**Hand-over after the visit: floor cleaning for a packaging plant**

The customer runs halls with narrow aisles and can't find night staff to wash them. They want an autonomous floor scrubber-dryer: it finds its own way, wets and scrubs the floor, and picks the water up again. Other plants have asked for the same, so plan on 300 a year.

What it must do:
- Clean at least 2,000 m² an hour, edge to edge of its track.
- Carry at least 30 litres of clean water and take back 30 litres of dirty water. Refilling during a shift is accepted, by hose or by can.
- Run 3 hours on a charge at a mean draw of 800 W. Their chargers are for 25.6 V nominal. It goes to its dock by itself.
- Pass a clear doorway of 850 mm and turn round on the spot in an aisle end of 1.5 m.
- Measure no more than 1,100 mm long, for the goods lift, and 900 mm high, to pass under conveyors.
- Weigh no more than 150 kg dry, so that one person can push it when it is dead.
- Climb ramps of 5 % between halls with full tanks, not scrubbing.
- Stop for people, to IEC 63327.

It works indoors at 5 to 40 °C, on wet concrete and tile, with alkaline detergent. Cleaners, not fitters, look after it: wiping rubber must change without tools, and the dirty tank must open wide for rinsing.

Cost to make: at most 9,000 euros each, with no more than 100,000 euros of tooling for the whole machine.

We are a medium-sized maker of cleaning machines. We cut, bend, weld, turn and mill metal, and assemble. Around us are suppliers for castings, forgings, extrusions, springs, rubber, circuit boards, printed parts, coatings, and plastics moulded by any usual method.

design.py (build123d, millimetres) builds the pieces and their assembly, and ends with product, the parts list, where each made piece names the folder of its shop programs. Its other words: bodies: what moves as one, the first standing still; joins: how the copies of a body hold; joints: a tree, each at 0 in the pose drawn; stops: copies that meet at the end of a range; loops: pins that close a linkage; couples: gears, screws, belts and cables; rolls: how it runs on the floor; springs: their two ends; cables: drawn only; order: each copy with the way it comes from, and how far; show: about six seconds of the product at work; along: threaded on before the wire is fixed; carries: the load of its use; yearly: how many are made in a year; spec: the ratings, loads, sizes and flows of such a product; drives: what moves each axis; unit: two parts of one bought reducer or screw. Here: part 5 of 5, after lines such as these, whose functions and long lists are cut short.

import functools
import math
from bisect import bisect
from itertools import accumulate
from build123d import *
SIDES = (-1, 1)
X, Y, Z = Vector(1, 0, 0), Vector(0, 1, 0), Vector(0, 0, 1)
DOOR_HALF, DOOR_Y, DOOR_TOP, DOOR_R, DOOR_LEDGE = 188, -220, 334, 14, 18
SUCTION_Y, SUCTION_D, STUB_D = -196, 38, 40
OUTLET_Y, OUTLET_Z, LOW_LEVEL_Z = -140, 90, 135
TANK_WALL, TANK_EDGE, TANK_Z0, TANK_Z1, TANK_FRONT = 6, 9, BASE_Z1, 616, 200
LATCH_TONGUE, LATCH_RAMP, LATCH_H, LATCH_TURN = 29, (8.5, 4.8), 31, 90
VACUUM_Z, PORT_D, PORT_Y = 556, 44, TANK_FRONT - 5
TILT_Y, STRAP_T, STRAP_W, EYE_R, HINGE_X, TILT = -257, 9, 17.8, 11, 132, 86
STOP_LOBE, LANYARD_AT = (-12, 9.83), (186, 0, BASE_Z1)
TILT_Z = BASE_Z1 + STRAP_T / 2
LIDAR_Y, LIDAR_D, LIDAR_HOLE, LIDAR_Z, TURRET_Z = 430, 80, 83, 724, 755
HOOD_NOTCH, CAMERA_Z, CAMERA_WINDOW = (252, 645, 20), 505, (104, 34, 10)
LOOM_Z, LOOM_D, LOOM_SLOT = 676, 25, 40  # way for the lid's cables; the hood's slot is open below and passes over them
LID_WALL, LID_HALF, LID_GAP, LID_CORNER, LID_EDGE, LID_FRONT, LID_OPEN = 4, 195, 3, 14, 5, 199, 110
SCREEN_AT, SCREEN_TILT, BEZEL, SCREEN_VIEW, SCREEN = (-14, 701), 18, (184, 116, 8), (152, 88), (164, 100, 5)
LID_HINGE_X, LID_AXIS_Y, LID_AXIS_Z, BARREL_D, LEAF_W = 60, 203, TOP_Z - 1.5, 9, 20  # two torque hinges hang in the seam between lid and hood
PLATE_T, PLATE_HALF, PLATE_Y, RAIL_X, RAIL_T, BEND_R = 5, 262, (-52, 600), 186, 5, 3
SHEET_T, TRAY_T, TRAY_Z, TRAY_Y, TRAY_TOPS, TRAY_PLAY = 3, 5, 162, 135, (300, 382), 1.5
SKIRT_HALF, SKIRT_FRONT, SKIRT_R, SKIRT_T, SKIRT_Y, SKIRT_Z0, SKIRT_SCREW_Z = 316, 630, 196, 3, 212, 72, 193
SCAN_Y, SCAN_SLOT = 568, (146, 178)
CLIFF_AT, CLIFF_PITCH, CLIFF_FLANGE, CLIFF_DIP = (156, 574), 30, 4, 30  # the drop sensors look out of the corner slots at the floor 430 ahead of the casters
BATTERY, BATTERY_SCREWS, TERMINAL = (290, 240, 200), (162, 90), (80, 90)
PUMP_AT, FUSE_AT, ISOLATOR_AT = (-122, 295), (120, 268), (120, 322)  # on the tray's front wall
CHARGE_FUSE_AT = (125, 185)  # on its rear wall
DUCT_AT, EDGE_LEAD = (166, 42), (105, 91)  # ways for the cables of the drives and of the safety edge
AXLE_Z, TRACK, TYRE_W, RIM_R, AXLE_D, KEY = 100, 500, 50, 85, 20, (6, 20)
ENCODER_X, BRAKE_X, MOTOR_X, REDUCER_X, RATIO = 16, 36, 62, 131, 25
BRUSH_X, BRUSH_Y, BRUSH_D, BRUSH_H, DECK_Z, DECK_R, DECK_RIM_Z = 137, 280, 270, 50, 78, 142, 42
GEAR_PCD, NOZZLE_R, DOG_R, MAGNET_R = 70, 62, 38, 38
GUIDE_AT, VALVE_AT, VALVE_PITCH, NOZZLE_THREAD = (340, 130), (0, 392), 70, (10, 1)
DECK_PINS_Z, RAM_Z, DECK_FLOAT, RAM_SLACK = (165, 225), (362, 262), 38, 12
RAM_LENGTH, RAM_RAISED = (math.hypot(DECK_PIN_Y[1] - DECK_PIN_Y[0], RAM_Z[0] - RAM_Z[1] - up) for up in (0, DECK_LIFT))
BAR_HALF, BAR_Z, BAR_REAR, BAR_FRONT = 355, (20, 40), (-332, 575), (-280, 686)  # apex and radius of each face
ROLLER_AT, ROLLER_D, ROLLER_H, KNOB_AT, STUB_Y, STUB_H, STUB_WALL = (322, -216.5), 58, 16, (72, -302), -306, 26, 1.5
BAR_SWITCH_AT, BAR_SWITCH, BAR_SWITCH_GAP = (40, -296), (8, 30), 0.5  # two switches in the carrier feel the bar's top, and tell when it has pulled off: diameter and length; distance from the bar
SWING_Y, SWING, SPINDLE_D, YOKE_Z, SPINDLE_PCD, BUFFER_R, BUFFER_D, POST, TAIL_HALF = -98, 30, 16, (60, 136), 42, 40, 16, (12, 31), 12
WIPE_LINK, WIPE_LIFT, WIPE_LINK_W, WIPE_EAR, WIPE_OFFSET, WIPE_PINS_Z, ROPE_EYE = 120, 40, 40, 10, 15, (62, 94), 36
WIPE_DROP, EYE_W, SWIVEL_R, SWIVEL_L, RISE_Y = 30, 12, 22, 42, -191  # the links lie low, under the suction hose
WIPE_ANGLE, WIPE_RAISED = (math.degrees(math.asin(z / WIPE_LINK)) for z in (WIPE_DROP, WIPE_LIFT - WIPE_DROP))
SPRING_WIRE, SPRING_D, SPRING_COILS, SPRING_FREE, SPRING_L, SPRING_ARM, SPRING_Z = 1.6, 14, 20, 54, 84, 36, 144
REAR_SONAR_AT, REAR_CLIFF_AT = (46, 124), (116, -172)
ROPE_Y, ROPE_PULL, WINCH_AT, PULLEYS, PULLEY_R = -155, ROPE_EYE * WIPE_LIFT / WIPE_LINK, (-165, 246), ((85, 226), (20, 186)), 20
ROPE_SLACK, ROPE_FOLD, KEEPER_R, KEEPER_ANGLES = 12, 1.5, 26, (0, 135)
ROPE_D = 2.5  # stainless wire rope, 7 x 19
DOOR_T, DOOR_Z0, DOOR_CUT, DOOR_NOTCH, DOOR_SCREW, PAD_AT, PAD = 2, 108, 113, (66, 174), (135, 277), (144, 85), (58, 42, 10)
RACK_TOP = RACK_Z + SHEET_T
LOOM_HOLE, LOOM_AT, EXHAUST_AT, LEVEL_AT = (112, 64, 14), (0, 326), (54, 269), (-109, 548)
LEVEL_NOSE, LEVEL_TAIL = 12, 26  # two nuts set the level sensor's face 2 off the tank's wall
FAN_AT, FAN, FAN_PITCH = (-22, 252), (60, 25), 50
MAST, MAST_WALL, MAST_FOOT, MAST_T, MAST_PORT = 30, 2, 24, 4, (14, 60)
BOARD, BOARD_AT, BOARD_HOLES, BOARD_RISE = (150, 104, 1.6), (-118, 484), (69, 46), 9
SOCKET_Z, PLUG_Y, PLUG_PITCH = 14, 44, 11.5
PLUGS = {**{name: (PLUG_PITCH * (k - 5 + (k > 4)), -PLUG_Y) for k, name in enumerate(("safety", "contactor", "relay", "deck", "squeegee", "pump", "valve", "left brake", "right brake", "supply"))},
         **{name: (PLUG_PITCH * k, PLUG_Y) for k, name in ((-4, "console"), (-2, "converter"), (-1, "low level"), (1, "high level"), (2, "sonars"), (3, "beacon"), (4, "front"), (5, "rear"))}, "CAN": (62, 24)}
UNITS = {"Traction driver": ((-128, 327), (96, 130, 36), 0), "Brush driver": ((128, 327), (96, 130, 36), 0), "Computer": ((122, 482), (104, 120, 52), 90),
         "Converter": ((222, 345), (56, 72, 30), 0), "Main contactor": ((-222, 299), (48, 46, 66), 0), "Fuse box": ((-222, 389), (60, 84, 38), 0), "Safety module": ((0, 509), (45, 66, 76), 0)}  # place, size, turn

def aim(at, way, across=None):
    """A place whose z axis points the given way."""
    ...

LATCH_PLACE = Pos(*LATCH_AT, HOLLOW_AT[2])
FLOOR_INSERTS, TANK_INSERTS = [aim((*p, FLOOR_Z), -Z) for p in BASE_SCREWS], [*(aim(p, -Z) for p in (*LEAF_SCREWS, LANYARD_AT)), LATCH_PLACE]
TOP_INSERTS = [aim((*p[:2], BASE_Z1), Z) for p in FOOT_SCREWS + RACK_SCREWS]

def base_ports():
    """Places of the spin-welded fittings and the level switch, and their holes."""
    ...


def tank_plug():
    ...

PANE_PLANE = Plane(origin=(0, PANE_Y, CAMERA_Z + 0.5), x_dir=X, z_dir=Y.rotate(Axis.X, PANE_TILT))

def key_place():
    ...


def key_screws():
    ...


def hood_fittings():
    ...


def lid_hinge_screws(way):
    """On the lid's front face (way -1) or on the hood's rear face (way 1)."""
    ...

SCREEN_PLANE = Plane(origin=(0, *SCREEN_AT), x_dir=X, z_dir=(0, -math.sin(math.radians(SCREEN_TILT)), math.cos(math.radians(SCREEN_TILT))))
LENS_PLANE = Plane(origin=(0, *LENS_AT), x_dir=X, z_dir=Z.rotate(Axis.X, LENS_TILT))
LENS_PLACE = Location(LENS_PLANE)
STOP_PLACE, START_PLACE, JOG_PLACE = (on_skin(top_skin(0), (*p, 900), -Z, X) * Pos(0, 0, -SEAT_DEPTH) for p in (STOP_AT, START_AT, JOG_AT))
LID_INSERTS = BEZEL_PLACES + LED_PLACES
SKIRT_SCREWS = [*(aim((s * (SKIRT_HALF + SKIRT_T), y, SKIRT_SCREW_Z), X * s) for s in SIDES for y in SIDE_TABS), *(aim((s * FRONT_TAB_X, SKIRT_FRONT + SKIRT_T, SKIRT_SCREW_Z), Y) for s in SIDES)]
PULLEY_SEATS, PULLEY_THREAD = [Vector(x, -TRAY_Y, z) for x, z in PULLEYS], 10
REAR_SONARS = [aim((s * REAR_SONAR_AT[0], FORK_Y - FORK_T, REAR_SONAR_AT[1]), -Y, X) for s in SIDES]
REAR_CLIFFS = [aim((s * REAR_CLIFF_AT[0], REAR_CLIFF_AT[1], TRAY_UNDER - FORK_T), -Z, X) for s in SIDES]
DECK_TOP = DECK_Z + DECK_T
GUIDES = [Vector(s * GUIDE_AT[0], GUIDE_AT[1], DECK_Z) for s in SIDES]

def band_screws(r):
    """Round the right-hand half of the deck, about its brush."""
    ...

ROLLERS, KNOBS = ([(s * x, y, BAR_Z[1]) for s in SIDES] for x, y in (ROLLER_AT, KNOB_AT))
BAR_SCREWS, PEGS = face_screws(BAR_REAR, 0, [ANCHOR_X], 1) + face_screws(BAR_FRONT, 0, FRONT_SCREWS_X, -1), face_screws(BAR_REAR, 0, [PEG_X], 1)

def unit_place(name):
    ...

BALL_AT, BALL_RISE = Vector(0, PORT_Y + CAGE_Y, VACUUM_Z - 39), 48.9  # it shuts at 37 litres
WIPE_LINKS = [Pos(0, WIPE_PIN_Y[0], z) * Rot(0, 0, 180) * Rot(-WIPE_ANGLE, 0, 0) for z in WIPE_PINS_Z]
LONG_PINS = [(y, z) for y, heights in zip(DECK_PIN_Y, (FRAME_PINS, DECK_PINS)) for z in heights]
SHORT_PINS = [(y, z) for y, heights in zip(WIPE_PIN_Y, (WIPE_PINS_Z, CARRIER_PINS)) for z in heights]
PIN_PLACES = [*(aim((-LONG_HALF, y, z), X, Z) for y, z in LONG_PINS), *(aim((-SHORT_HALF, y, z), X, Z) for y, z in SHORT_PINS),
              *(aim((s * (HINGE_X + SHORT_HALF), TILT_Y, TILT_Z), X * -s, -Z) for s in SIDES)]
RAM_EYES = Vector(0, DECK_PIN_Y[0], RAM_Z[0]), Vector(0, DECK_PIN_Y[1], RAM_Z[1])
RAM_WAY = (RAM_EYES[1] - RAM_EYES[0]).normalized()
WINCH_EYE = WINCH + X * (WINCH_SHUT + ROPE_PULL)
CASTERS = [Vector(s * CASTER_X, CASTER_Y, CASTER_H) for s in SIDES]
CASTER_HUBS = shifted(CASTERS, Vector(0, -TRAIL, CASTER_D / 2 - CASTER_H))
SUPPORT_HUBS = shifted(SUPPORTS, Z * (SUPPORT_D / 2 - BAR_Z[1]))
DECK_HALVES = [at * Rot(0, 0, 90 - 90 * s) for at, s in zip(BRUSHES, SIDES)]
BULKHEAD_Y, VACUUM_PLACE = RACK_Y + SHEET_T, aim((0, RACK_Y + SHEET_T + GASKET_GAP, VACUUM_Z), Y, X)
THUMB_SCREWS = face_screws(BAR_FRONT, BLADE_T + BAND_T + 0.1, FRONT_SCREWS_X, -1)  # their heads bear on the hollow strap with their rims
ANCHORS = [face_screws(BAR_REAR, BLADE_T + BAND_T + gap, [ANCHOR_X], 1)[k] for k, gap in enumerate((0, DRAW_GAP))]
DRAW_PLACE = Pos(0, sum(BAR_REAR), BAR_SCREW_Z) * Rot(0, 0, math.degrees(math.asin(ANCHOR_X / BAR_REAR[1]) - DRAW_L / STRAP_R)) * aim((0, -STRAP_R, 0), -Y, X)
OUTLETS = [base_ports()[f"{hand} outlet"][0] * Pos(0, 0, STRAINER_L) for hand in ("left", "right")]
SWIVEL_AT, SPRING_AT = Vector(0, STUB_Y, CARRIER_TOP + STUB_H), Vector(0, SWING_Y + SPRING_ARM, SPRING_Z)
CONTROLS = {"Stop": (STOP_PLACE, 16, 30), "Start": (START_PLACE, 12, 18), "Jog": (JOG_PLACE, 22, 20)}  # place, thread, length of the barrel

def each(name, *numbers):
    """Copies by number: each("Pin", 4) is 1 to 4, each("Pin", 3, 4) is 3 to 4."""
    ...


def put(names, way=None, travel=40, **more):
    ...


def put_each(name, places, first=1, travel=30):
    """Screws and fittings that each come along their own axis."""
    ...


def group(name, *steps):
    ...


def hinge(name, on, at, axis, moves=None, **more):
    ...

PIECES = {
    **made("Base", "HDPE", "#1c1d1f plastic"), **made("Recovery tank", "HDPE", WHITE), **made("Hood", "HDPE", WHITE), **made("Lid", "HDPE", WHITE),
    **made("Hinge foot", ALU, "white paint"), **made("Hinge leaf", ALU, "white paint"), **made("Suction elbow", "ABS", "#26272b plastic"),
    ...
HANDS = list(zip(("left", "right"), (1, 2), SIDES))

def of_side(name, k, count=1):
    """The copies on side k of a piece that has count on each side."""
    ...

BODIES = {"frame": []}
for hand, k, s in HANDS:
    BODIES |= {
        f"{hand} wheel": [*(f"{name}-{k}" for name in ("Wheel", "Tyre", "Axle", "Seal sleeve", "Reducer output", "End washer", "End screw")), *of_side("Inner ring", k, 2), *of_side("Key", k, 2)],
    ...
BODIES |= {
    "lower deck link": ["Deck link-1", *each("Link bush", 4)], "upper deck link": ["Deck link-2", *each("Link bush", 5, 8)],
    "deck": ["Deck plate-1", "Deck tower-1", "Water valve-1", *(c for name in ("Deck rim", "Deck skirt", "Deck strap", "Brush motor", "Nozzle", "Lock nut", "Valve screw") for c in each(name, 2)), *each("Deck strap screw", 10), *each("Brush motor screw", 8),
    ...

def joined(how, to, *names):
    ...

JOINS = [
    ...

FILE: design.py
    ["Loom grommet-1", "Lid-1", "press"], ["Loom seal-1", "Loom trim-1", "press"], ["Lidar seal-1", "Hood-1", "press"], ["Camera pane-1", "Pane seal-1", "press"], ["Pane seal-1", "Hood-1", "press"], ["Notch trim-1", "Rear panel-1", "glue"],
    ["Swivel cuff-1", "Hose stub-1", "press"], *joined("glue", "Carrier-1", *each("Bar switch", 2)), ["Demister-1", "Float valve-1", "press"],
    *joined("press", "Yoke-1", *each("Yoke bush", 2)), *joined("press", "Squeegee link-1", *each("Link bush", 9, 12)), *joined("press", "Inlet grommet-1", "Recovery tank-1", "Suction elbow-1"),
    *joined("glue", "Rack-1", *each("Vacuum gasket", 2)), *joined("glue", "Squeegee bar-1", *each("Knob stud", 2), *each("Roller screw", 2), "Anchor screw-1", "Long anchor screw-1"),
    *joined("press", "Squeegee bar-1", *each("Blade peg", 2)), ["Strap latch-1", "Rear strap-1", "weld"],
    *joined("glue", "Battery tray-1", *each("Keeper screw", 2), "Spring screw-1"), ["End screw-5", "Spindle-1", "glue"],
    ["Vent plug-1", "Recovery tank-1", "press"], ["Hose cuff-1", "Suction elbow-1", "press"], ["Mouth seal-1", "Recovery tank-1", "press"], ["Exhaust duct-1", "Vacuum motor-1", "press"], ["Duct clip-1", "Exhaust duct-1", "clamp"], ["Safety edge-1", "Front skirt-1", "glue"],
    *joined("glue", "Riser-1", *each("Riser elbow", 2)), ["Riser elbow-1", "Suction elbow-1", "glue"], ["Debris bag-1", "Riser elbow-2", "press"], ["Latch post-1", "Insert-18", "glue"],
    *joined("press", "Float cuff-1", "Float valve-1", "Vacuum port-1"), ["Hose plug-1", "Drain hose-1", "press"], ["Drain hose-1", "Drain elbow-1", "press"], ["Hose clip-1", "Drain hose-1", "clamp"], ["Light lens-1", "Light board-1", "glue"]]
for hand, k, s in HANDS:
    JOINS += [*joined("press", f"Axle-{k}", *of_side("Inner ring", k, 2)), [f"Lip seal-{k}", f"Bearing housing-{k}", "press"],
              *joined("press", f"Motor rotor-{k}", f"Reducer input-{k}", f"Brake disc-{k}", f"Encoder disc-{k}"),
              [f"End screw-{k}", f"Axle-{k}", "glue"], [f"End screw-{k + 2}", f"Brush shaft-{k}", "glue"], [f"Buffer-{k}", f"Stop post-{k}", "press"],
              *joined("glue", f"Brush hub-{k}", *of_side("Dog screw", k, 3), *of_side("Magnet", k, 3)), *joined("magnet", f"Brush-{k}", *of_side("Magnet", k, 3)),
              *joined("press", f"Deck link-{k}", *of_side("Link bush", k, 4))]

JOINTS = []
for hand, k, s in HANDS:
    JOINTS += [hinge(f"{hand} wheel", "frame", (s * TRACK / 2, 0, AXLE_Z), X), hinge(f"{hand} rotor", "frame", (s * MOTOR_X, 0, AXLE_Z), X),
               hinge(f"{hand} caster", "frame", CASTERS[k - 1], Z), hinge(f"{hand} caster wheel", f"{hand} caster", CASTER_HUBS[k - 1], X),
               hinge(f"pulley {k}", "frame", PULLEY_SEATS[k - 1], Y)]
JOINTS += [
    hinge("deck lift", "frame", (0, *LONG_PINS[0]), X, "lower deck link"), hinge("deck", "lower deck link", (0, *LONG_PINS[3]), X), hinge("upper deck link", "frame", (0, *LONG_PINS[1]), X),
    hinge("deck actuator pivot", "frame", RAM_EYES[0], X, "deck actuator"),
    {"name": "deck actuator", "type": "slide", "on": "deck actuator", "moves": "deck actuator rod", "at": list(RAM_EYES[1]), "axis": list(-RAM_WAY), "range": [-RAM_SLACK, RAM_LENGTH - RAM_RAISED]},
    {"name": "float", "type": "slide", "on": "tank", "moves": "float", "at": list(BALL_AT), "axis": list(Z), "range": [0, BALL_RISE], "holds_by": "load"},
    hinge("squeegee swing", "frame", (0, SWING_Y, YOKE_Z[0]), Z, "yoke", range=[-SWING, SWING]),
    hinge("squeegee lift", "yoke", (0, *SHORT_PINS[1]), -X, "upper squeegee link"), hinge("squeegee", "upper squeegee link", (0, *SHORT_PINS[3]), X), hinge("lower squeegee link", "yoke", (0, *SHORT_PINS[0]), X),
    hinge("hose swivel", "squeegee", SWIVEL_AT, Z),
    {"name": "squeegee actuator", "type": "slide", "on": "frame", "moves": "squeegee actuator rod", "at": list(WINCH_EYE), "axis": list(-X), "range": [-ROPE_FOLD, ROPE_PULL]},
    hinge("lid", "frame", (0, LID_AXIS_Y, LID_AXIS_Z), -X, range=[0, LID_OPEN], after={"lid latch": LATCH_TURN}, holds_by=["Lid hinge base-1", "Lid hinge wing-1"]),
    hinge("tank tilt", "frame", (0, TILT_Y, TILT_Z), X, "tank", range=[0, TILT], after={"lid latch": LATCH_TURN, "lid": LID_OPEN}, holds_by="hand"),
    hinge("lid latch", "tank", LATCH_PLACE.position, -Z, range=[0, LATCH_TURN], holds_by=["Latch post-1", "Latch wing-1"]),
    hinge("jog wheel", "lid", JOG_PLACE.position, Plane(JOG_PLACE).z_dir, holds_by=["Jog encoder-1", "Jog shaft-1"])]
for hand, k, s in HANDS:
    JOINTS += [hinge(f"{hand} brush", "deck", (s * BRUSH_X, BRUSH_Y, DECK_Z), Z * s), hinge(f"{hand} guide roller", "deck", GUIDES[k - 1], Z),
               hinge(f"{hand} end roller", "squeegee", ROLLERS[k - 1], Z), hinge(f"{hand} support wheel", "squeegee", SUPPORT_HUBS[k - 1], X)]


def pinned(k):
    """Pin k and its clip."""
    pin, at = f"Long pin-{k}" if k <= 6 else f"Short pin-{k - 6}", Plane(PIN_PLACES[k - 1])
    return [put(pin, -at.z_dir, 116 if k <= 6 else 62), put(f"Pin clip-{k}", -at.y_dir, 14)]


def nutted(name, *parts):
    """A control from above, and its nut through the hatch."""
    place, _, barrel = CONTROLS[name]
    up = Plane(place).z_dir
    return [put(list(parts), up), put(f"{name} nut-1", path=[list(up * -barrel), [math.copysign(20, -place.position.X), 0, 0], [0, 0, -70]])]


def spun(name, places, first=1):
    """Inserts, each with its plug."""
    return [put([f"{name}-{k}", f"{name} plug-{k}"], Plane(at).z_dir, 30) for k, at in enumerate(places, first)]


def bushed(link, first):
    name = link.lower().replace("-", " ")
    return group(name, put(link), *(put([f"Link bush-{first + j}", f"Link bush-{first + j + 2}"], X * s * (1 if "Deck" in link else -1), 10) for j, s in enumerate(SIDES)))


ORDER = [
    put("Top plate-1"), put(each("Rail", 2), -Z), put("Caster plate-1", -Z), put("Battery tray-1", -Z, 260), put("Frame tower-1", Y), put(each("Stop post", 2), -Z), put("Centring fork-1", -Z),
    put(each("Sonar", 5, 6), -Y, 25), put(each("Rear cliff sensor", 2), -Z, 25), put("Spring screw-1", -Z),
    put(each("Clinch nut", 4), -Z, 15), put("Spindle-1", -Z), put(each("Spindle screw", 4), Z), put(each("Buffer", 2), -Z),
    put(["Squeegee actuator-1", "Squeegee actuator rod-1"], -Y), put(each("Actuator screw", 2), Y, 20),
    put(each("Pulley spacer", 2), -Y), put(each("Pulley", 2), -Y), put(each("Pulley screw", 2), -Y, 45), put(each("Pulley nut", 2), Y, 20), put(each("Keeper screw", 2), Y, 35), put(each("Panel post", 2), -Y), put(each("Panel screw", 2), Y, 20),
    put(["Pump-1", "Main fuse-1", "Isolator-1"], Y), put(each("Wall screw", 6), Y, 80), put("Charge fuse-1", -Y), put(each("Wall screw", 7, 8), -Y),
    put(each("Stud boot", 4), Y, 20), put(each("Stud boot", 5, 6), -Y, 20), put("Duct saddle-1", Y), put(each("Wall screw", 9, 10), Y, 80)]
for hand, k, s in HANDS:
    out = X * s
    ORDER += [
        group(f"{hand} drive", put([f"Reducer case-{k}", f"Reducer output-{k}", f"Reducer input-{k}"]), put([f"Motor stator-{k}", f"Motor rotor-{k}"], -out), put(of_side("Motor screw", k, 4), -out, 20),
              put([f"Brake-{k}", f"Brake disc-{k}"], -out, 50), put(of_side("Brake screw", k, 3), -out), put([f"Encoder-{k}", f"Encoder disc-{k}"], -out, 25), put(of_side("Encoder screw", k, 2), -out, 25)),
        put(f"@{hand} drive", path=[list(out * -12), [0, 0, -150]]),
        group(f"{hand} axle", put(f"Axle-{k}"), put([f"Inner ring-{2 * k - 1}", f"Outer ring-{2 * k - 1}"], -out, 60), put([f"Inner ring-{2 * k}", f"Outer ring-{2 * k}"], out, 60), put(f"Key-{2 * k - 1}", Z, 10)),
        group(f"{hand} hub", put(f"Bearing housing-{k}"), put(f"@{hand} axle", -out, 110), put(f"Seal sleeve-{k}", out, 45), put(f"Lip seal-{k}", out, 45), put(f"Key-{2 * k}", Z, 10), put(f"Wave washer-{k}", -out, 45)),
        put(f"@{hand} hub", out, 120), put(of_side("Housing screw", k, 4), out, 35)]
ORDER += [
    group("deck", put("Deck plate-1"), put(each("Deck rim", 2), -Z), put("Deck tower-1", Z), put(each("Nozzle", 2), Z, 20), put("Water valve-1", Z), put(each("Valve screw", 2), Z, 50),
          *(step for hand, k, s in HANDS for step in (
              put(f"Deck skirt-{k}", X * s, 300), put(f"Deck strap-{k}", X * s, 300), *put_each("Deck strap screw", [DECK_HALVES[k - 1] * at for at in band_screws(DECK_R)], 5 * k - 4, 15),
              put([f"Brush motor-{k}", f"Brush shaft-{k}"], Z), put(of_side("Brush motor screw", k, 4), -Z),
              group(f"{hand} brush hub", put(f"Brush hub-{k}"), put(of_side("Dog screw", k, 3), -Z, 15), put(of_side("Magnet", k, 3), -Z, 15)), put(f"@{hand} brush hub", -Z, 80))),
          put(each("End washer", 3, 4), -Z), put(each("End screw", 3, 4), -Z), put(each("Guide roller", 2), -Z), put(each("Roller screw", 3, 4), -Z), put(each("Lock nut", 2), Z, 15)),
    bushed("Deck link-1", 1), put("@deck link 1", path=[[0, 28, 0], [0, 0, -120]]), *pinned(1), bushed("Deck link-2", 5), put("@deck link 2", path=[[0, 24, 0], [0, 0, 220]]), *pinned(2),
    put("@deck", -Z, 270), *pinned(4), *pinned(5),
    put(["Deck actuator-1", "Deck actuator rod-1"], Z, 160), put(each("Actuator spacer", 4), Z, 40), *pinned(3), *pinned(6),
    group("yoke", put("Yoke-1"), put("Yoke bush-1", -Z, 10), put("Yoke bush-2", Z, 10)), put("@yoke", -Z, 90), put("End washer-5", -Z), put("End screw-5", -Z),
    put("Centring spring-1", -Z, 120), put("Pitch link-1", -Y), put(each("Link spacer", 2), -Z), *pinned(7), bushed("Squeegee link-1", 9), put("@squeegee link 1", -Y, 90), *pinned(8),
    group("carrier", put("Carrier-1"), put("Carrier bracket-1", Y), put("Hose stub-1", Z), put(["Swivel cuff-1", "Swivel elbow-1"], Z), put(each("Bar switch", 2), Z)),
    put("@carrier", -Y), put(each("Link spacer", 3, 4), -Z), *pinned(9), *pinned(10),
    put("Battery-1", Z, 240), put(each("Battery screw", 4), Z, 20), put(each("Terminal boot", 2), Z, 20),
    group("base", put("Base-1"), *spun("Base insert", FLOOR_INSERTS), *spun("Insert", TOP_INSERTS), put("Overflow-1", -Z, 170),
          *put_each("Tank boss", [base_ports()[at][0] for at in ("left outlet", "right outlet", "level")], travel=15), *(step for name, at in (("Fill boss", "coupling"), ("Fill coupling", "coupling"), ("Filler neck", "filler"), ("Filler cap", "filler")) for step in put_each(name, [base_ports()[at][0]], travel=70))),
    put("@base", Z, 340), put(each("Base screw", 6), -Z, 25), *put_each("Low level switch", [base_ports()["level"][0]], travel=60),
    *(put([f"Strainer-{k}", f"Strainer bowl-{k}"], Plane(at).z_dir, 14) for k, at in enumerate(OUTLETS, 1)),
    *(step for hand, k, s in HANDS for step in (
        put([f"Wheel-{k}", f"Tyre-{k}"], X * s, 110), put(f"End washer-{k}", X * s), put(f"End screw-{k}", X * s),
        put([f"Caster mount-{k}", f"Caster fork-{k}", f"Caster wheel-{k}"], -Z, 80), put(of_side("Caster screw", k, 4), -Z, 15))),
    put("Low lidar-1", -Z), put(each("Low lidar washer", 2), -Z, 15), put(each("Low lidar screw", 2), -Z, 15), put(each("Front cliff sensor", 2), -Z, 100), put(each("Cliff sensor screw", 4), -Z, 15),
    group("bumper", put("Front skirt-1"), put("Safety edge-1", Y, 230)), put("@bumper", Y, 430), *put_each("Skirt screw", SKIRT_SCREWS),
    group("rack", put("Rack-1"), put(each("Clinch nut", 5, 12), Y, 15), put(each("Mast nut", 4), -Z, 15), put(each("Rack nut", 18), -Z, 15), put(each("Board standoff", 6), -Z, 20),
          put("Fan-1", Z), put(each("Fan screw", 4), Z),
          put("Vacuum gasket-1", -Y), put(["Vacuum gasket-2", "High level sensor-1", "Loom gland-1", *each("Motor mount", 3)], Y), put(["Sensor nut-1", "Gland nut-1"], -Y, 20), put("Sensor nut-2", Y, 30), put("Loom trim-1", Z), put("Loom seal-1", Z),
          put(each("Mount screw", 3), -Y, 15), put("Vacuum motor-1", Y), put(each("Mount screw", 4, 6), Y, 170),
          put("Duct clip-1", path=[[0, 0, -20], [0, 150, 0]]), put([f"{name}-1" for name in UNITS], Z), put(each("Unit screw", 14), Z, 15), put("IO board-1", Z), put(each("Board screw", 6), Z, 15),
          put("Depth camera-1", Y), put(each("Camera screw", 2), -Y, 15),
          group("mast", put("Mast-1"), put("Mast plate-1", -Z), put("Mast plate-2", Z), put("Lidar-1", Z), put(each("Mast screw", 5, 8), -Z, 15)), put("@mast", Z, 300), put(each("Mast screw", 4), path=[[0, 0, 80], [300, 0, 0]])),
    put("Exhaust duct-1", path=[[0, 0, 42], [0, 70, 0], [0, 0, 200]]), put(each("Rack spacer", 4), Z), put("@rack", Z, 110), put(each("Rack screw", 4), Z),
    group("hood", put("Hood-1"), *put_each("Hood insert", key_screws()), *put_each("Key switch", [key_place()]), *put_each("Key switch screw", key_screws()),
          put("Pane seal-1", PANE_PLANE.z_dir), put("Camera pane-1", PANE_PLANE.z_dir), *(step for name, places in hood_fittings().items() for step in put_each(name.title(), places))),
    put("@hood", Z, 410), put("Lidar seal-1", Z, 50), put(each("Hood washer", 4), -Y, 20), put(each("Hood screw", 4), -Y, 25),
    *(put([f"Lid hinge base-{k}", f"Lid hinge wing-{k}"], -Y) for k in (1, 2)), put(each("Lid hinge screw", 4), -Y, 25),
    put(each("Hinge foot", 4), Z), put(each("Hinge screw", 8), Z),
    group("tank", put("Recovery tank-1"), *spun("Insert", TANK_INSERTS, 13), put("Lanyard eye-1", -Z), put("Lanyard screw-1", -Z),
          *(put(f"Tank post-{k}", path=[[-s * 24, 4, 0], [-s * 24, 13, 0], [-s * 16, 40, 0], [0, 0, 230]]) for hand, k, s in HANDS),
          put("Vacuum port-1", Y), put("Drain elbow-1", -Z), *put_each("Vent plug", [tank_plug()]), put(each("Hinge leaf", 2), -Z), put(each("Hinge screw", 9, 12), -Z),
          put("Inlet grommet-1", -Y, 100), put("Suction elbow-1", -Y, 130), put("Hose cuff-1", -Z, 20),
          group("riser", put("Riser-1"), put("Riser elbow-1", -Z), put("Riser elbow-2", Z)), put("@riser", path=[[0, 30, 0], [0, 0, 230]]), put("Debris bag-1", path=[[13, 0, 0], [0, 70, 0], [-70, 0, 0], [0, 0, 180]]),
          put("Float cuff-1", path=[[0, -120, 0], [0, 0, 140]]), group("float", put(["Float valve-1", "Float ball-1"]), put("Demister-1", -Z, 95)), put("@float", path=[[0, -100, 0], [0, 0, 140]]), put("Mouth seal-1", Z),
          group("drain hose", put("Drain hose-1"), put("Hose clip-1", Y, 20), put("Hose plug-1", X, 25)), put("@drain hose", -Y, 90)),
    put("@tank", path=[[0, 0, 25], [0, -10, 0], [0, 0, 400]]), *pinned(11), *pinned(12),
    group("lid", put("Lid-1"), put(each("Rivet nut", 4), -Z), *put_each("Lid insert", LID_INSERTS), put("Loom grommet-1", Y),
          *nutted("Stop", "Stop button-1"), *nutted("Start", "Start button-1"), *nutted("Jog", "Jog encoder-1", "Jog shaft-1"), *put_each("Jog wheel", [JOG_PLACE]), *put_each("Jog screw", [JOG_PLACE]),
          put("Light board-1", LENS_PLANE.z_dir), put(each("Light board screw", 2), LENS_PLANE.z_dir), put("Light lens-1", LENS_PLANE.z_dir),
          put("Lid cover-1", -Z), put(each("Cover washer", 4), -Z), put(each("Cover screw", 4), -Z)),
    # The lid is screwed to its hinges from inside, through the screen's window
    put("@lid", path=[[0, -2, 1], [0, 0, 120]]), *(put(f"Lid {name}-{k}", path=[[0, -30, 0], [-x / 2, 0, 662 - z], [0, SCREEN_AT[0] + 36 - y, 0], [0, 0, 90]]) for name in ("washer", "screw") for k, (x, y, z) in enumerate(lid_hinge_screws(-1), 1)),
    put("Touch screen-1", SCREEN_PLANE.z_dir), put("Screen bezel-1", SCREEN_PLANE.z_dir), put(each("Bezel screw", 4), SCREEN_PLANE.z_dir), put(["Latch post-1", "Latch wing-1"], Z),
    group("rear panel", put("Rear panel-1"), put("Notch trim-1", -Z, 80), put(each("Charging pad", 2), -Y), put(each("Pad screw", 4), Y, 15)), put("@rear panel", path=[[0, -40, 0], [0, 0, 30], [0, -150, 0]]), put(each("Panel screw", 3, 4), -Y, 20),
    group("squeegee", put("Squeegee bar-1"), *put_each("Blade peg", PEGS, travel=20), put("Front blade-1", Y), put("Front strap-1", Y), *put_each("Thumb screw", THUMB_SCREWS, travel=20),
          put("Rear blade-1", -Y), group("rear strap", put("Rear strap-1"), *put_each("Strap latch", [DRAW_PLACE])), put("@rear strap", -Y), *put_each("Anchor screw", ANCHORS[:1], travel=20), *put_each("Long anchor screw", ANCHORS[1:], travel=20),
          put(each("Knob stud", 2), Z), put(each("Support arm", 2), Z), put(each("Support screw", 4), Z, 20), *(put([f"Support fork-{k}", f"Support wheel-{k}"], -Z) for k in (1, 2)), put(each("Wing knob", 3, 4), Z),
          put(each("End roller", 2), Z), put(each("Roller screw", 2), Z)),
    put("@squeegee", -Y, 180), put(each("Wing knob", 2), Z, 20), put(each("Brush", 2), -Z, 60)]


def cable(d, finish, *way):
    """A cable along straights, round corners of four diameters' radius where there is room. A body's name holds for the corners after it."""
    body, stations = "frame", []
    for item in way:
        if isinstance(item, str):
            body = item
        else:
            stations.append((body, item.position if isinstance(item, Location) else Vector(item)))
    legs = [b - a for (_, a), (_, b) in zip(stations, stations[1:])]
    room = [leg.length * (0.96 if k in (0, len(legs) - 1) else 0.49) for k, leg in enumerate(legs)]
    through = [(*stations[0], legs[0])]
    for k, (body, corner) in enumerate(stations[1:-1]):
        cut = min(4 * d * math.tan(math.radians(legs[k].get_angle(legs[k + 1])) / 2), *room[k:k + 2])
        through += [(body, corner + leg.normalized() * cut * s, leg) for s, leg in zip(SIDES, legs[k:k + 2])]
    through.append((*stations[-1], legs[-1]))
    return {"d": d, "finish": finish, "through": [[body, [round(v, 2) for v in at], [round(v, 3) for v in leg.normalized()]] for body, at, leg in through]}


def socket(name, side, along, lead):
    """A unit's socket, and the point that far in front of it."""
    return [unit_place(name) * Pos(side * (UNITS[name][1][0] / 2 + 3 + out), along, SOCKET_Z) for out in (0, lead)]


def stud(name, side, lead):
    """A unit's stud, and a point from which its cable lug is reached."""
    at = (unit_place(name) * Pos(0, side * UNITS[name][1][1] / 4, UNITS[name][1][2] + 4)).position
    return [at + Vector(lead).normalized() * 4, at + Vector(lead)]


def plug(name, z):
    """A plug of the I/O board, and the point over it at height z."""
    x, y = BOARD_AT[0] + PLUGS[name][0], BOARD_AT[1] + PLUGS[name][1]
    return [(x, y, RACK_TOP + BOARD_RISE + BOARD[2]), (x, y, z)]


def drop(x, y, z0, z1):
    return [(x, y, z0), (x, y, z1)]


def pad_lead(s):
    return [(s * PAD_AT[0], y, PAD_AT[1]) for y in (DOOR_Y - DOOR_T, -194)]


def charge_port(s):
    return [(s * 166, -194, 310), (s * 166, -80, 310), (s * BATTERY[0] / 2, -56, 310)]


def behind(place, depth, lead=18):
    return [place * Pos(0, 0, -depth - lead), place * Pos(0, 0, -depth)]


def into_lid(x, up, side, z):
    """From the gland in the rack through the lid's grommet, and round a loop at height z that pays out 70 as the lid opens."""
    return [(x, 300, LOOM_Z + up), (x, 225, LOOM_Z + up), "lid", (x, 152, LOOM_Z + up), (side * 150, 150, z), (side * 150, 86, z)]


def hood_slack(z):
    """A loop that lets the hood be lifted clear of the lidar, and then unplugged."""
    return [(-235, 450, z), (-235, 262, z + 30), (-125, 262, z + 70), HOOD_PLUG + Z * (z - 560)]


LEAD, RED, WATER, LOW, HIGH = "black rubber", "#b4231c rubber", "#d5dde0 rubber", 358, 462
BATTERY_TOP, WALL_Y, CONSOLE, HOOD_PLUG = TRAY_Z + BATTERY[2] + 15, TRAY_Y + 39, Vector(-60, 50, 648), Vector(-110, 380, 660)
OUTLET_X, FEED_Z, SWIVEL_Z = (OUTLETS[1] * Pos(26, 0, 0)).position.X, 146, SWIVEL_AT.Z + 5 + SWIVEL_R
FEED_RISE_Z = 205  # the pump's feed hose lies close round the tray's bend, behind the raised deck
CABLES = [
    # battery, fuse, isolator, contactor, fuse box
    cable(8, RED, (TERMINAL[0], TERMINAL[1] + 4, BATTERY_TOP), (TERMINAL[0], 150, BATTERY_TOP), (FUSE_AT[0] + 52, 210, BATTERY_TOP), (FUSE_AT[0] + 28, 210, FUSE_AT[1]), (FUSE_AT[0] + 28, TRAY_Y + 31, FUSE_AT[1])),
    cable(8, RED, (FUSE_AT[0] - 28, TRAY_Y + 31, FUSE_AT[1]), (FUSE_AT[0] - 28, 208, FUSE_AT[1]), (ISOLATOR_AT[0] - 22, 208, ISOLATOR_AT[1]), (ISOLATOR_AT[0] - 22, WALL_Y, ISOLATOR_AT[1])),
    cable(8, RED, (ISOLATOR_AT[0] + 22, WALL_Y, ISOLATOR_AT[1]), *drop(ISOLATOR_AT[0] + 22, 224, ISOLATOR_AT[1], 380), (ISOLATOR_AT[0] + 22, 302, 380), *drop(16, 302, 380, 470), *stud("Main contactor", -1, (60, 0, 0))[::-1]),
    cable(8, RED, *stud("Main contactor", 1, (0, 26, 0)), *stud("Fuse box", -1, (0, -8, 8))[::-1]),
    cable(4, RED, *stud("Main contactor", -1, (-48, 0, 0)), (-270, 360, 455), *socket("Fuse box", -1, -26, 18)[::-1]),
    cable(8, LEAD, (-TERMINAL[0], TERMINAL[1] + 4, BATTERY_TOP), (-TERMINAL[0], 302, BATTERY_TOP), *drop(-16, 302, BATTERY_TOP, 448), *stud("Fuse box", 1, (60, -20, 4))[::-1]),
    cable(6, RED, *pad_lead(1), (CHARGE_FUSE_AT[0] + 28, -194, CHARGE_FUSE_AT[1]), (CHARGE_FUSE_AT[0] + 28, -TRAY_Y - 31, CHARGE_FUSE_AT[1])),
    cable(6, RED, (CHARGE_FUSE_AT[0] - 28, -TRAY_Y - 31, CHARGE_FUSE_AT[1]), (CHARGE_FUSE_AT[0] - 28, -194, CHARGE_FUSE_AT[1]), *charge_port(1)),
    cable(6, LEAD, *pad_lead(-1), *charge_port(-1)),
    # fused branches
    cable(8, LEAD, *stud("Fuse box", -1, (30, -8, 6)), (-120, 340, 490), (-60, 380, 490), *socket("Traction driver", 1, 52, 30)[::-1]),
    cable(8, LEAD, *stud("Fuse box", -1, (30, 6, 6)), (-120, 392, 480), (40, 386, 480), *socket("Brush driver", -1, 52, 30)[::-1]),
    cable(6, LEAD, *socket("Fuse box", -1, -8, 26), (-281, 381, 530), (-100, 374, VACUUM_Z), (-40, 374, VACUUM_Z)),
    cable(5, LEAD, *socket("Fuse box", -1, 8, 22), (-277, 397, 498), (276, 360, 498), *socket("Converter", 1, 15, 22)[::-1]),
    cable(5, LEAD, *socket("Fuse box", -1, 24, 20), (-275, 413, HIGH), *plug("supply", HIGH)[::-1]),
    cable(4, LEAD, *socket("Converter", 1, 24, 16), (269, 408, 413), *socket("Computer", -1, -46, 19)[::-1]),
    cable(3, LEAD, *socket("Converter", 1, -20, 14), (267, 294, 456), (24, 294, 456), (24, 274, RACK_TOP + 16), (FAN_AT[0] + FAN[0] / 2, 274, RACK_TOP + 16)),
    # coils and CAN
    cable(3, LEAD, *plug("contactor", 452), (-186, 310, 452), *socket("Main contactor", 1, 8, 10)[::-1]),
    cable(3, LEAD, *plug("relay", 432), (-170, 416, 432), *socket("Fuse box", 1, 26, 14)[::-1]),
    cable(4, LEAD, *plug("CAN", 494), (78, 555, 494), *socket("Computer", 1, 44, 18)[::-1]),
    cable(4, LEAD, *socket("Computer", -1, 50, 30), (56, 366, 413), *socket("Brush driver", -1, 39, 14)[-2::-1]),
    cable(4, LEAD, socket("Brush driver", -1, 32, 0)[0], socket("Traction driver", 1, 32, 0)[0]),
    cable(4, LEAD, *socket("Traction driver", 1, 22, 42), (-35, 349, 384), (-40, 130, 387), *drop(-40, 60, 387, TRAY_Z + BATTERY[2] + 6)),
    cable(3, LEAD, *plug("converter", 504), (262, 470, 504), (276, 350, 480), *socket("Converter", 1, 2, 22)[::-1]),
    # safety module: the board's rails, the contactor's mirror contact, both drivers, the safety edge and the low lidar
    cable(5, LEAD, *socket("Safety module", -1, -22, 12), (-38, 487, 440), *plug("safety", 440)[::-1]),
    cable(3, LEAD, *socket("Safety module", -1, -13, 12), (-38, 496, 484), (-186, 300, 484), *socket("Main contactor", 1, -6, 10)[::-1]),
    cable(4, LEAD, *socket("Safety module", -1, -4, 12), (-38, 505, 452), (-52, 410, 452), *socket("Traction driver", 1, 42, 22)[::-1]),
    cable(4, LEAD, *socket("Safety module", 1, -20, 14), (40, 489, 466), (48, 400, 466), *socket("Brush driver", -1, 24, 22)[::-1]),
    cable(4, LEAD, *socket("Safety module", 1, -10, 14), (40, 499, 474), (30, 400, 474), *drop(6, 346, 474, 376), *drop(68, 362, 376, 200), *drop(EDGE_LEAD[0], 608, 200, EDGE_LEAD[1]), (EDGE_LEAD[0], SKIRT_FRONT + SKIRT_T, EDGE_LEAD[1])),
    cable(4, LEAD, *socket("Safety module", 1, 0, 14), (40, 509, 482), (34, 400, 482), *drop(14, 346, 482, 372), *drop(73, 366, 372, 188), (-10, 490, 188), (-10, SCAN_Y - 28, 188)),
    # lifts, pump and valve
    cable(5, LEAD, *plug("deck", 456), *drop(0, 312, 456, 382), (0, 222, 382), "deck actuator", aim(RAM_EYES[0], X.cross(RAM_WAY), RAM_WAY) * Pos(40, 0, 18)),
    cable(5, LEAD, *plug("squeegee", HIGH), *drop(-28, 312, HIGH, 384), (-182, 290, 384), (-182, -100, 384), *drop(-100, ROPE_Y, 384, WINCH_AT[1] + 15)),
    cable(4, LEAD, *plug("pump", 468), *drop(-14, 312, 468, 372), *drop(PUMP_AT[0], TRAY_Y + 33, 372, PUMP_AT[1] + 56)),
    cable(4, LEAD, *plug("valve", 474), *drop(-26, 346, 474, 376), (-68, 362, 376), (-68, 362, 280), "deck", (-66, 364, 140), (-44, 420, DECK_TOP + 24), (-15, 420, DECK_TOP + 24)),
    # sensors
    cable(4, LEAD, *plug("low level", 480), *drop(-6, 346, 480, 384), (100, 346, 384), (150, 150, 384), (150, -40, 384), *drop(176, -160, 384, 175), (160, OUTLET_Y, LOW_LEVEL_Z), base_ports()["level"][0] * Pos(0, 0, 13)),
    cable(4, LEAD, *plug("high level", 486), (LEVEL_AT[0], 300, LEVEL_AT[1]), (LEVEL_AT[0], BULKHEAD_Y + LEVEL_TAIL, LEVEL_AT[1])),
    cable(5, LEAD, *socket("Computer", -1, 38, 22), (84, 405, 452), *drop(22, 346, 452, 368), *drop(78, 362, 368, 194), (10, 500, 194), (10, SCAN_Y - 28, 194)),
    cable(5, LEAD, *socket("Computer", -1, 26, 22), (96, 405, RACK_TOP + MAST_T + MAST_PORT[1]), (40, LIDAR_Y, RACK_TOP + MAST_T + MAST_PORT[1]), *drop(0, LIDAR_Y, RACK_TOP + MAST_T + MAST_PORT[1], LIDAR_Z)),
    cable(4, LEAD, *socket("Computer", 1, 26, 18), (96, 555, 470), (76, 585, CAMERA_Z), (45, 585, CAMERA_Z)),
    cable(4, LEAD, *plug("front", 492), *drop(-16, 346, 492, 380), *drop(-76, 366, 380, 200), (-CLIFF_AT[0], 430, 198), (-CLIFF_AT[0], CLIFF_AT[1] - 12, 198)),
    cable(4, LEAD, (5 - CLIFF_AT[0], CLIFF_AT[1] - 12, 205), (5 - CLIFF_AT[0], 528, 205), (CLIFF_AT[0], 528, 205), (CLIFF_AT[0], CLIFF_AT[1] - 12, 205)),
    cable(4, LEAD, *plug("rear", 496), *drop(-36, 300, 496, 378), (-174, 280, 378), (-174, -90, 378), *drop(-140, -150, 378, 312), *drop(-REAR_CLIFF_AT[0], -186, 290, 190), *behind(REAR_CLIFFS[0], 16, 8)),
    cable(3, LEAD, *behind(REAR_CLIFFS[0], 16, 10)[::-1], (-140, -168, 179), (-140, -168, 130), *behind(REAR_SONARS[0], 16, 12)),
    cable(3, LEAD, *behind(REAR_SONARS[0], 16, 38)[::-1], *behind(REAR_SONARS[1], 16, 38)),
    cable(3, LEAD, *behind(REAR_CLIFFS[1], 16, 10)[::-1], (138, -176, 179), (138, -168, 130), *behind(REAR_SONARS[1], 16, 12)),
    # hood
    cable(4, LEAD, *plug("sonars", 560), *hood_slack(560)),
    *(cable(3, LEAD, HOOD_PLUG, via, *behind(at, 16)) for at, via in zip(hood_fittings()["sonar"], ((-200, 380, 630), (180, 370, 645), (-160, 480, 600), (0, 530, 600)))),
    cable(3, LEAD, *socket("Computer", 1, -10, 16), (132, 553, 548), (-120, 540, 548), *hood_slack(548), *behind(hood_fittings()["antenna"][0], 12)),
    cable(3, LEAD, *plug("beacon", 554), *hood_slack(554), *behind(hood_fittings()["beacon"][0], 12)),
    cable(4, LEAD, *plug("console", 566), *hood_slack(566), (-70, 500, 600), *behind(key_place(), 24)),
    # lid: each of its three cables ends in a round plug that passes the grommet and is reached by the hatch
    cable(6, LEAD, *socket("Computer", 1, -28, 24), (150, 561, 560), *into_lid(4.5, -2, 1, 668), (60, 86, 655), *behind(Location(SCREEN_PLANE) * Pos(40, 0), 16, 34)),
    cable(7, LEAD, *plug("console", 580), *into_lid(-4, -2, -1, 660), CONSOLE + Y * 36, CONSOLE),
    cable(5, LEAD, *socket("Safety module", -1, 12, 14), (-40, 521, 620), *into_lid(0, 5, -1, 678), (-84, 86, 670), (-110, 20, 645), *behind(STOP_PLACE, 30)),
    cable(3, LEAD, "lid", *behind(STOP_PLACE, 30)[::-1], *behind(START_PLACE, 18)),
    *(cable(3, LEAD, "lid", CONSOLE, CONSOLE - Y * 20, *behind(*end)) for end in ((STOP_PLACE, 30), (START_PLACE, 18), (JOG_PLACE, 20), (LENS_PLACE, 0, 10))),
    # the tank's lanyard; its lower eye, under a screw of the battery, is left out
    cable(4, "white fabric", (BATTERY_SCREWS[0] + 6, BATTERY_SCREWS[1], TRAY_Z + 5), (180, 70, 180), *drop(180, -120, 180, 290), (178, 76, 290), "tank", Vector(LANYARD_AT) + Vector(-7, 0, -2)),
    cable(ROPE_D, "stainless steel", "squeegee actuator rod", WINCH_EYE + X * 10, "frame", *((x + 1.08 * PULLEY_R * math.cos(math.radians(a)), ROPE_Y, z + 1.08 * PULLEY_R * math.sin(math.radians(a)))
          for (x, z), angles in zip(PULLEYS, ((67.5, 22.5, -22.5, -67.5), (112.5, 157.5))) for a in angles), (0, ROPE_Y, 164), "upper squeegee link", WIPE_LINKS[1] * Pos(0, ROPE_EYE, -WIPE_EAR - BEND_R)),
    # The bar switches' leads branch off at the rear drop sensors. They are coiled, and stretch 50 as the squeegee swings; the coils are left out
    *(cable(4, LEAD, *behind(at, 16, 7)[::-1], (s * 64, -206, 174), (s * 48, -224, 156), "squeegee", *drop(s * BAR_SWITCH_AT[0], BAR_SWITCH_AT[1], 96, BAR_Z[1] + BAR_SWITCH_GAP + BAR_SWITCH[1])) for at, s in zip(REAR_CLIFFS, SIDES)),
    # The suction hose is wire-wound stretch hose, which bends to a radius of one diameter; it shortens by the squeegee's lift and stretches 90 as the tank tips.
    cable(SUCTION_D, LEAD, "hose swivel", (0, STUB_Y + SWIVEL_L, SWIVEL_Z), "frame", (0, RISE_Y, SWIVEL_Z), (0, RISE_Y, 260), "tank", (0, SUCTION_Y, TANK_Z0 + 12)),
    cable(12, WATER, *drop(-OUTLET_X, OUTLET_Y, OUTLET_Z + 26, FEED_Z), (-OUTLET_X, 50, FEED_Z), (PUMP_AT[0] - 14, TRAY_Y, FEED_Z), *drop(PUMP_AT[0] - 14, TRAY_Y + 40, FEED_RISE_Z, PUMP_AT[1] - 62)),
    cable(12, WATER, *drop(OUTLET_X, OUTLET_Y, OUTLET_Z + 26, FEED_Z), (OUTLET_X, 80, FEED_Z), (-106, 80, FEED_Z)),
    cable(12, WATER, *drop(PUMP_AT[0] + 14, TRAY_Y + 40, PUMP_AT[1] - 62, 175), (-74, 230, 150), "deck", (-74, 320, 110), (-74, VALVE_AT[1] - 7, DECK_TOP + 18), (-28, VALVE_AT[1] - 7, DECK_TOP + 18)),
    *(cable(12, WATER, "deck", (s * 28, VALVE_AT[1] + 7, DECK_TOP + 32), (s * 80, VALVE_AT[1] + 7, DECK_TOP + 32), (s * 130, VALVE_AT[1] + 10, 142), *drop(s * BRUSH_X, BRUSH_Y + NOZZLE_R, 144, DECK_TOP + 24)) for s in SIDES)]
for hand, k, s in HANDS:  # motor, encoder and brake of each wheel, and each brush motor
    x, y = s * DUCT_AT[0], DUCT_AT[1] + 18
    CABLES += [
        cable(8, LEAD, *socket("Traction driver", 1, 12 * k - 32, 35), (-42, 295 + 12 * k, LOW), (x, 295 + 12 * k, LOW), *drop(x, y, LOW, AXLE_Z), (s * 100, y + 2, AXLE_Z), (s * 100, 35, AXLE_Z)),
        cable(4, LEAD, *socket("Traction driver", 1, 8 * k - 2, 35), (-42, 325 + 8 * k, LOW + 8), (x + s * 8, 325 + 8 * k, LOW + 8), *drop(x + s * 8, y - 8, LOW + 8, AXLE_Z - 10), (s * 26, y - 8, AXLE_Z - 10), (s * 26, 21, AXLE_Z - 4)),
        cable(4, LEAD, *plug(f"{hand} brake", 446), *drop(s * 10, 332, 446, LOW + 14), (x - s * 8, 332, LOW + 14), *drop(x - s * 8, y - 8, LOW + 14, AXLE_Z + 10), (s * 50, y - 4, AXLE_Z + 10), (s * 50, 35, AXLE_Z + 4)),
        cable(8, LEAD, *socket("Brush driver", -1, 12 * k - 26, 35), (42, 301 + 12 * k, LOW - 10), (s * BRUSH_X, 301 + 12 * k, LOW - 10), "deck", *drop(s * BRUSH_X, BRUSH_Y, 290, DECK_TOP + 178))]

product = {
    "name": "Autonomous floor scrubber-dryer", "yearly": 300, "pieces": PIECES, "bodies": BODIES, "joins": JOINS, "joints": JOINTS,
    "stops": [{"joint": "tank tilt", "at": 0, "between": ["Recovery tank-1", "Base-1"]},
              {"joint": "squeegee swing", "at": -SWING, "between": ["Yoke-1", "Buffer-2"]}, {"joint": "squeegee swing", "at": SWING, "between": ["Yoke-1", "Buffer-1"]},
              *({"joint": "lid latch", "at": at, "between": ["Latch wing-1", "Latch post-1"]} for at in (0, LATCH_TURN)),
              {"joint": "lid", "at": LID_OPEN, "between": ["Lid hinge wing-1", "Lid hinge base-1"]}, {"joint": "tank tilt", "at": TILT, "between": ["Recovery tank-1", "Hinge foot-2"]}],
    "springs": [{"copy": "Centring spring-1", "from": ["yoke", list(SPRING_AT)], "to": ["frame", list(SPRING_AT + Y * SPRING_L)]}],
    "loops": [{"between": ["upper deck link", "deck"], "at": [0, *LONG_PINS[4]], "axis": list(X)}, {"between": ["deck actuator rod", "deck"], "at": list(RAM_EYES[1]), "axis": list(X)},
              {"between": ["lower squeegee link", "squeegee"], "at": [0, *SHORT_PINS[2]], "axis": list(X)}],
    "couples": [*({"follows": f"{hand} rotor", "drive": f"{hand} wheel", "ratio": RATIO, "between": [f"Reducer input-{k}", f"Reducer output-{k}"], "unit": True} for hand, k, s in HANDS),
                {"follows": "squeegee lift", "drive": "squeegee actuator", "ratio": (WIPE_ANGLE + WIPE_RAISED) / ROPE_PULL, "cable": True}],
    # The actuators have no brake: their lead screws lock themselves
    "drives": [*({"joint": f"{hand} wheel", "by": [f"Motor stator-{k}", f"Motor rotor-{k}"], "rated": 10, "peak": 25, "speed": 720, "brake": True} for hand, k, s in HANDS),
               *({"joint": f"{hand} brush", "by": [f"Brush motor-{k}", f"Brush shaft-{k}"], "rated": 10, "peak": 25, "speed": 900} for hand, k, s in HANDS),
               {"joint": "deck actuator", "by": ["Deck actuator-1", "Deck actuator rod-1"], "rated": 1000, "peak": 1200, "speed": 9, "brake": True},
               {"joint": "squeegee actuator", "by": ["Squeegee actuator-1", "Squeegee actuator rod-1"], "rated": 600, "peak": 900, "speed": 9, "brake": True}],
    "rolls": {"along": list(Y), "wheels": [pair for hand, k, s in HANDS for pair in ([f"{hand} wheel", f"Tyre-{k}"], [f"{hand} caster wheel", f"Caster wheel-{k}"])]},
    # Rails. Pack, 25.6 V, 100 A -> fuse 80 A -> isolator -> contactor 100 A -> fuse box, on 16 mm2; the charging pads go through a fuse of 60 A to the pack's own switched charge port, 50 A, and are dead off the dock.
    #   Switched 24 V: traction driver 40 A, brush driver 40 A (two-core 6 mm2), vacuum motor 25 A through the box's relay (2.5 mm2).
    #   Keyed 24 V, 7.5 A, taken before the contactor through the I/O board's power relay: board, level sensors, bar switches, lamps, safety module, and the enable of the converter, 12 V 10 A, for the fan and the computer,
    #   which feeds both lidars, camera, screen and antenna. The key at "run" pulls the relay in; at "off" the board holds it until the computer has shut down, and then nothing draws.
    #   5 V 0.5 A and 3.3 V, made on the I/O board: six sonars and four drop sensors on one data line, jog encoder, logic. CAN links board, computer, both drivers and the pack, which reports charge, current and docking.
    # Traction driver: both wheel motors (30 A peak, 4 mm2 with Hall leads) and their encoders. Brush driver: both brush motors (30 A peak).
    # I/O board: H-bridges for both lift actuators (1.5 A); switches for brakes, contactor, vacuum relay, pump, valve, beacon and light bar; inputs for both levels, sonars and drop sensors, bar switches, key, safe rail, start and jog.
    #   The bar holds its two switches closed. When one opens, or its lead breaks, the board shuts the valve and stops wheels and brushes.
    # Safe 24 V, 6 A, through both contacts of the safety module: both lifts' H-bridges, the contactor's coil, brakes, valve, pump and vacuum relay. The module also works both drivers' safe torque off, and watches
    #   the contactor's mirror contact. The stop button opens two channels in a cable of their own; all six drives stay dead, and the brakes on, until it is released and start is pressed.
    #   The low lidar's field, 900 ahead of the bumper for a stopping way of 700 on a wet floor, and the safety edge stop the drives likewise; then the module lets the wheels run backward only, at 0.15 m/s, until both are free.
    # The key at "push" lifts both brakes through the stop button's third contact, with everything else dead, so that the machine can be pushed away.
    "cables": CABLES, "order": ORDER,
    "show": [{"move": {"deck actuator": RAM_LENGTH - RAM_RAISED, "squeegee actuator": ROPE_PULL}, "seconds": 0.8}, {"move": {"deck actuator": 0, "squeegee actuator": 0}, "seconds": 0.8},
             {"move": {"roll": 500, "left brush": 900, "right brush": 900, "squeegee swing": 20}, "seconds": 1.5, "steady": True},
             {"move": {"roll": 1000, "left brush": 1800, "right brush": 1800, "squeegee swing": 0}, "seconds": 1.5, "steady": True},
             {"move": {"lid latch": LATCH_TURN}, "seconds": 0.3}, {"move": {"lid": LID_OPEN}, "seconds": 0.8}, {"move": {"tank tilt": TILT}, "seconds": 1}],
    "carries": [{"on": ["Base-1"], "newtons": 420}, {"on": ["Recovery tank-1"], "newtons": 400}],  # both tanks full
    "spec": {"grams": 125000, "size": [None, 740, 790], "volts": 25.6, "watts": 800, "run_hours": 3,
             "flows": [{"of": "water", "bar": 0.03, "in": list((base_ports()["coupling"][0] * Pos(0, 0, 10)).position), "out": list((OUTLETS[0] * Pos(22, 0, 0)).position), "bore": 5},
                       {"of": "air", "bar": 0.1, "in": [0, SUCTION_Y, TANK_Z0 + 6], "out": [0, PORT_Y, VACUUM_Z], "open": {"float": 0}, "shut": {"float": BALL_RISE}, "bore": 28}]},
}
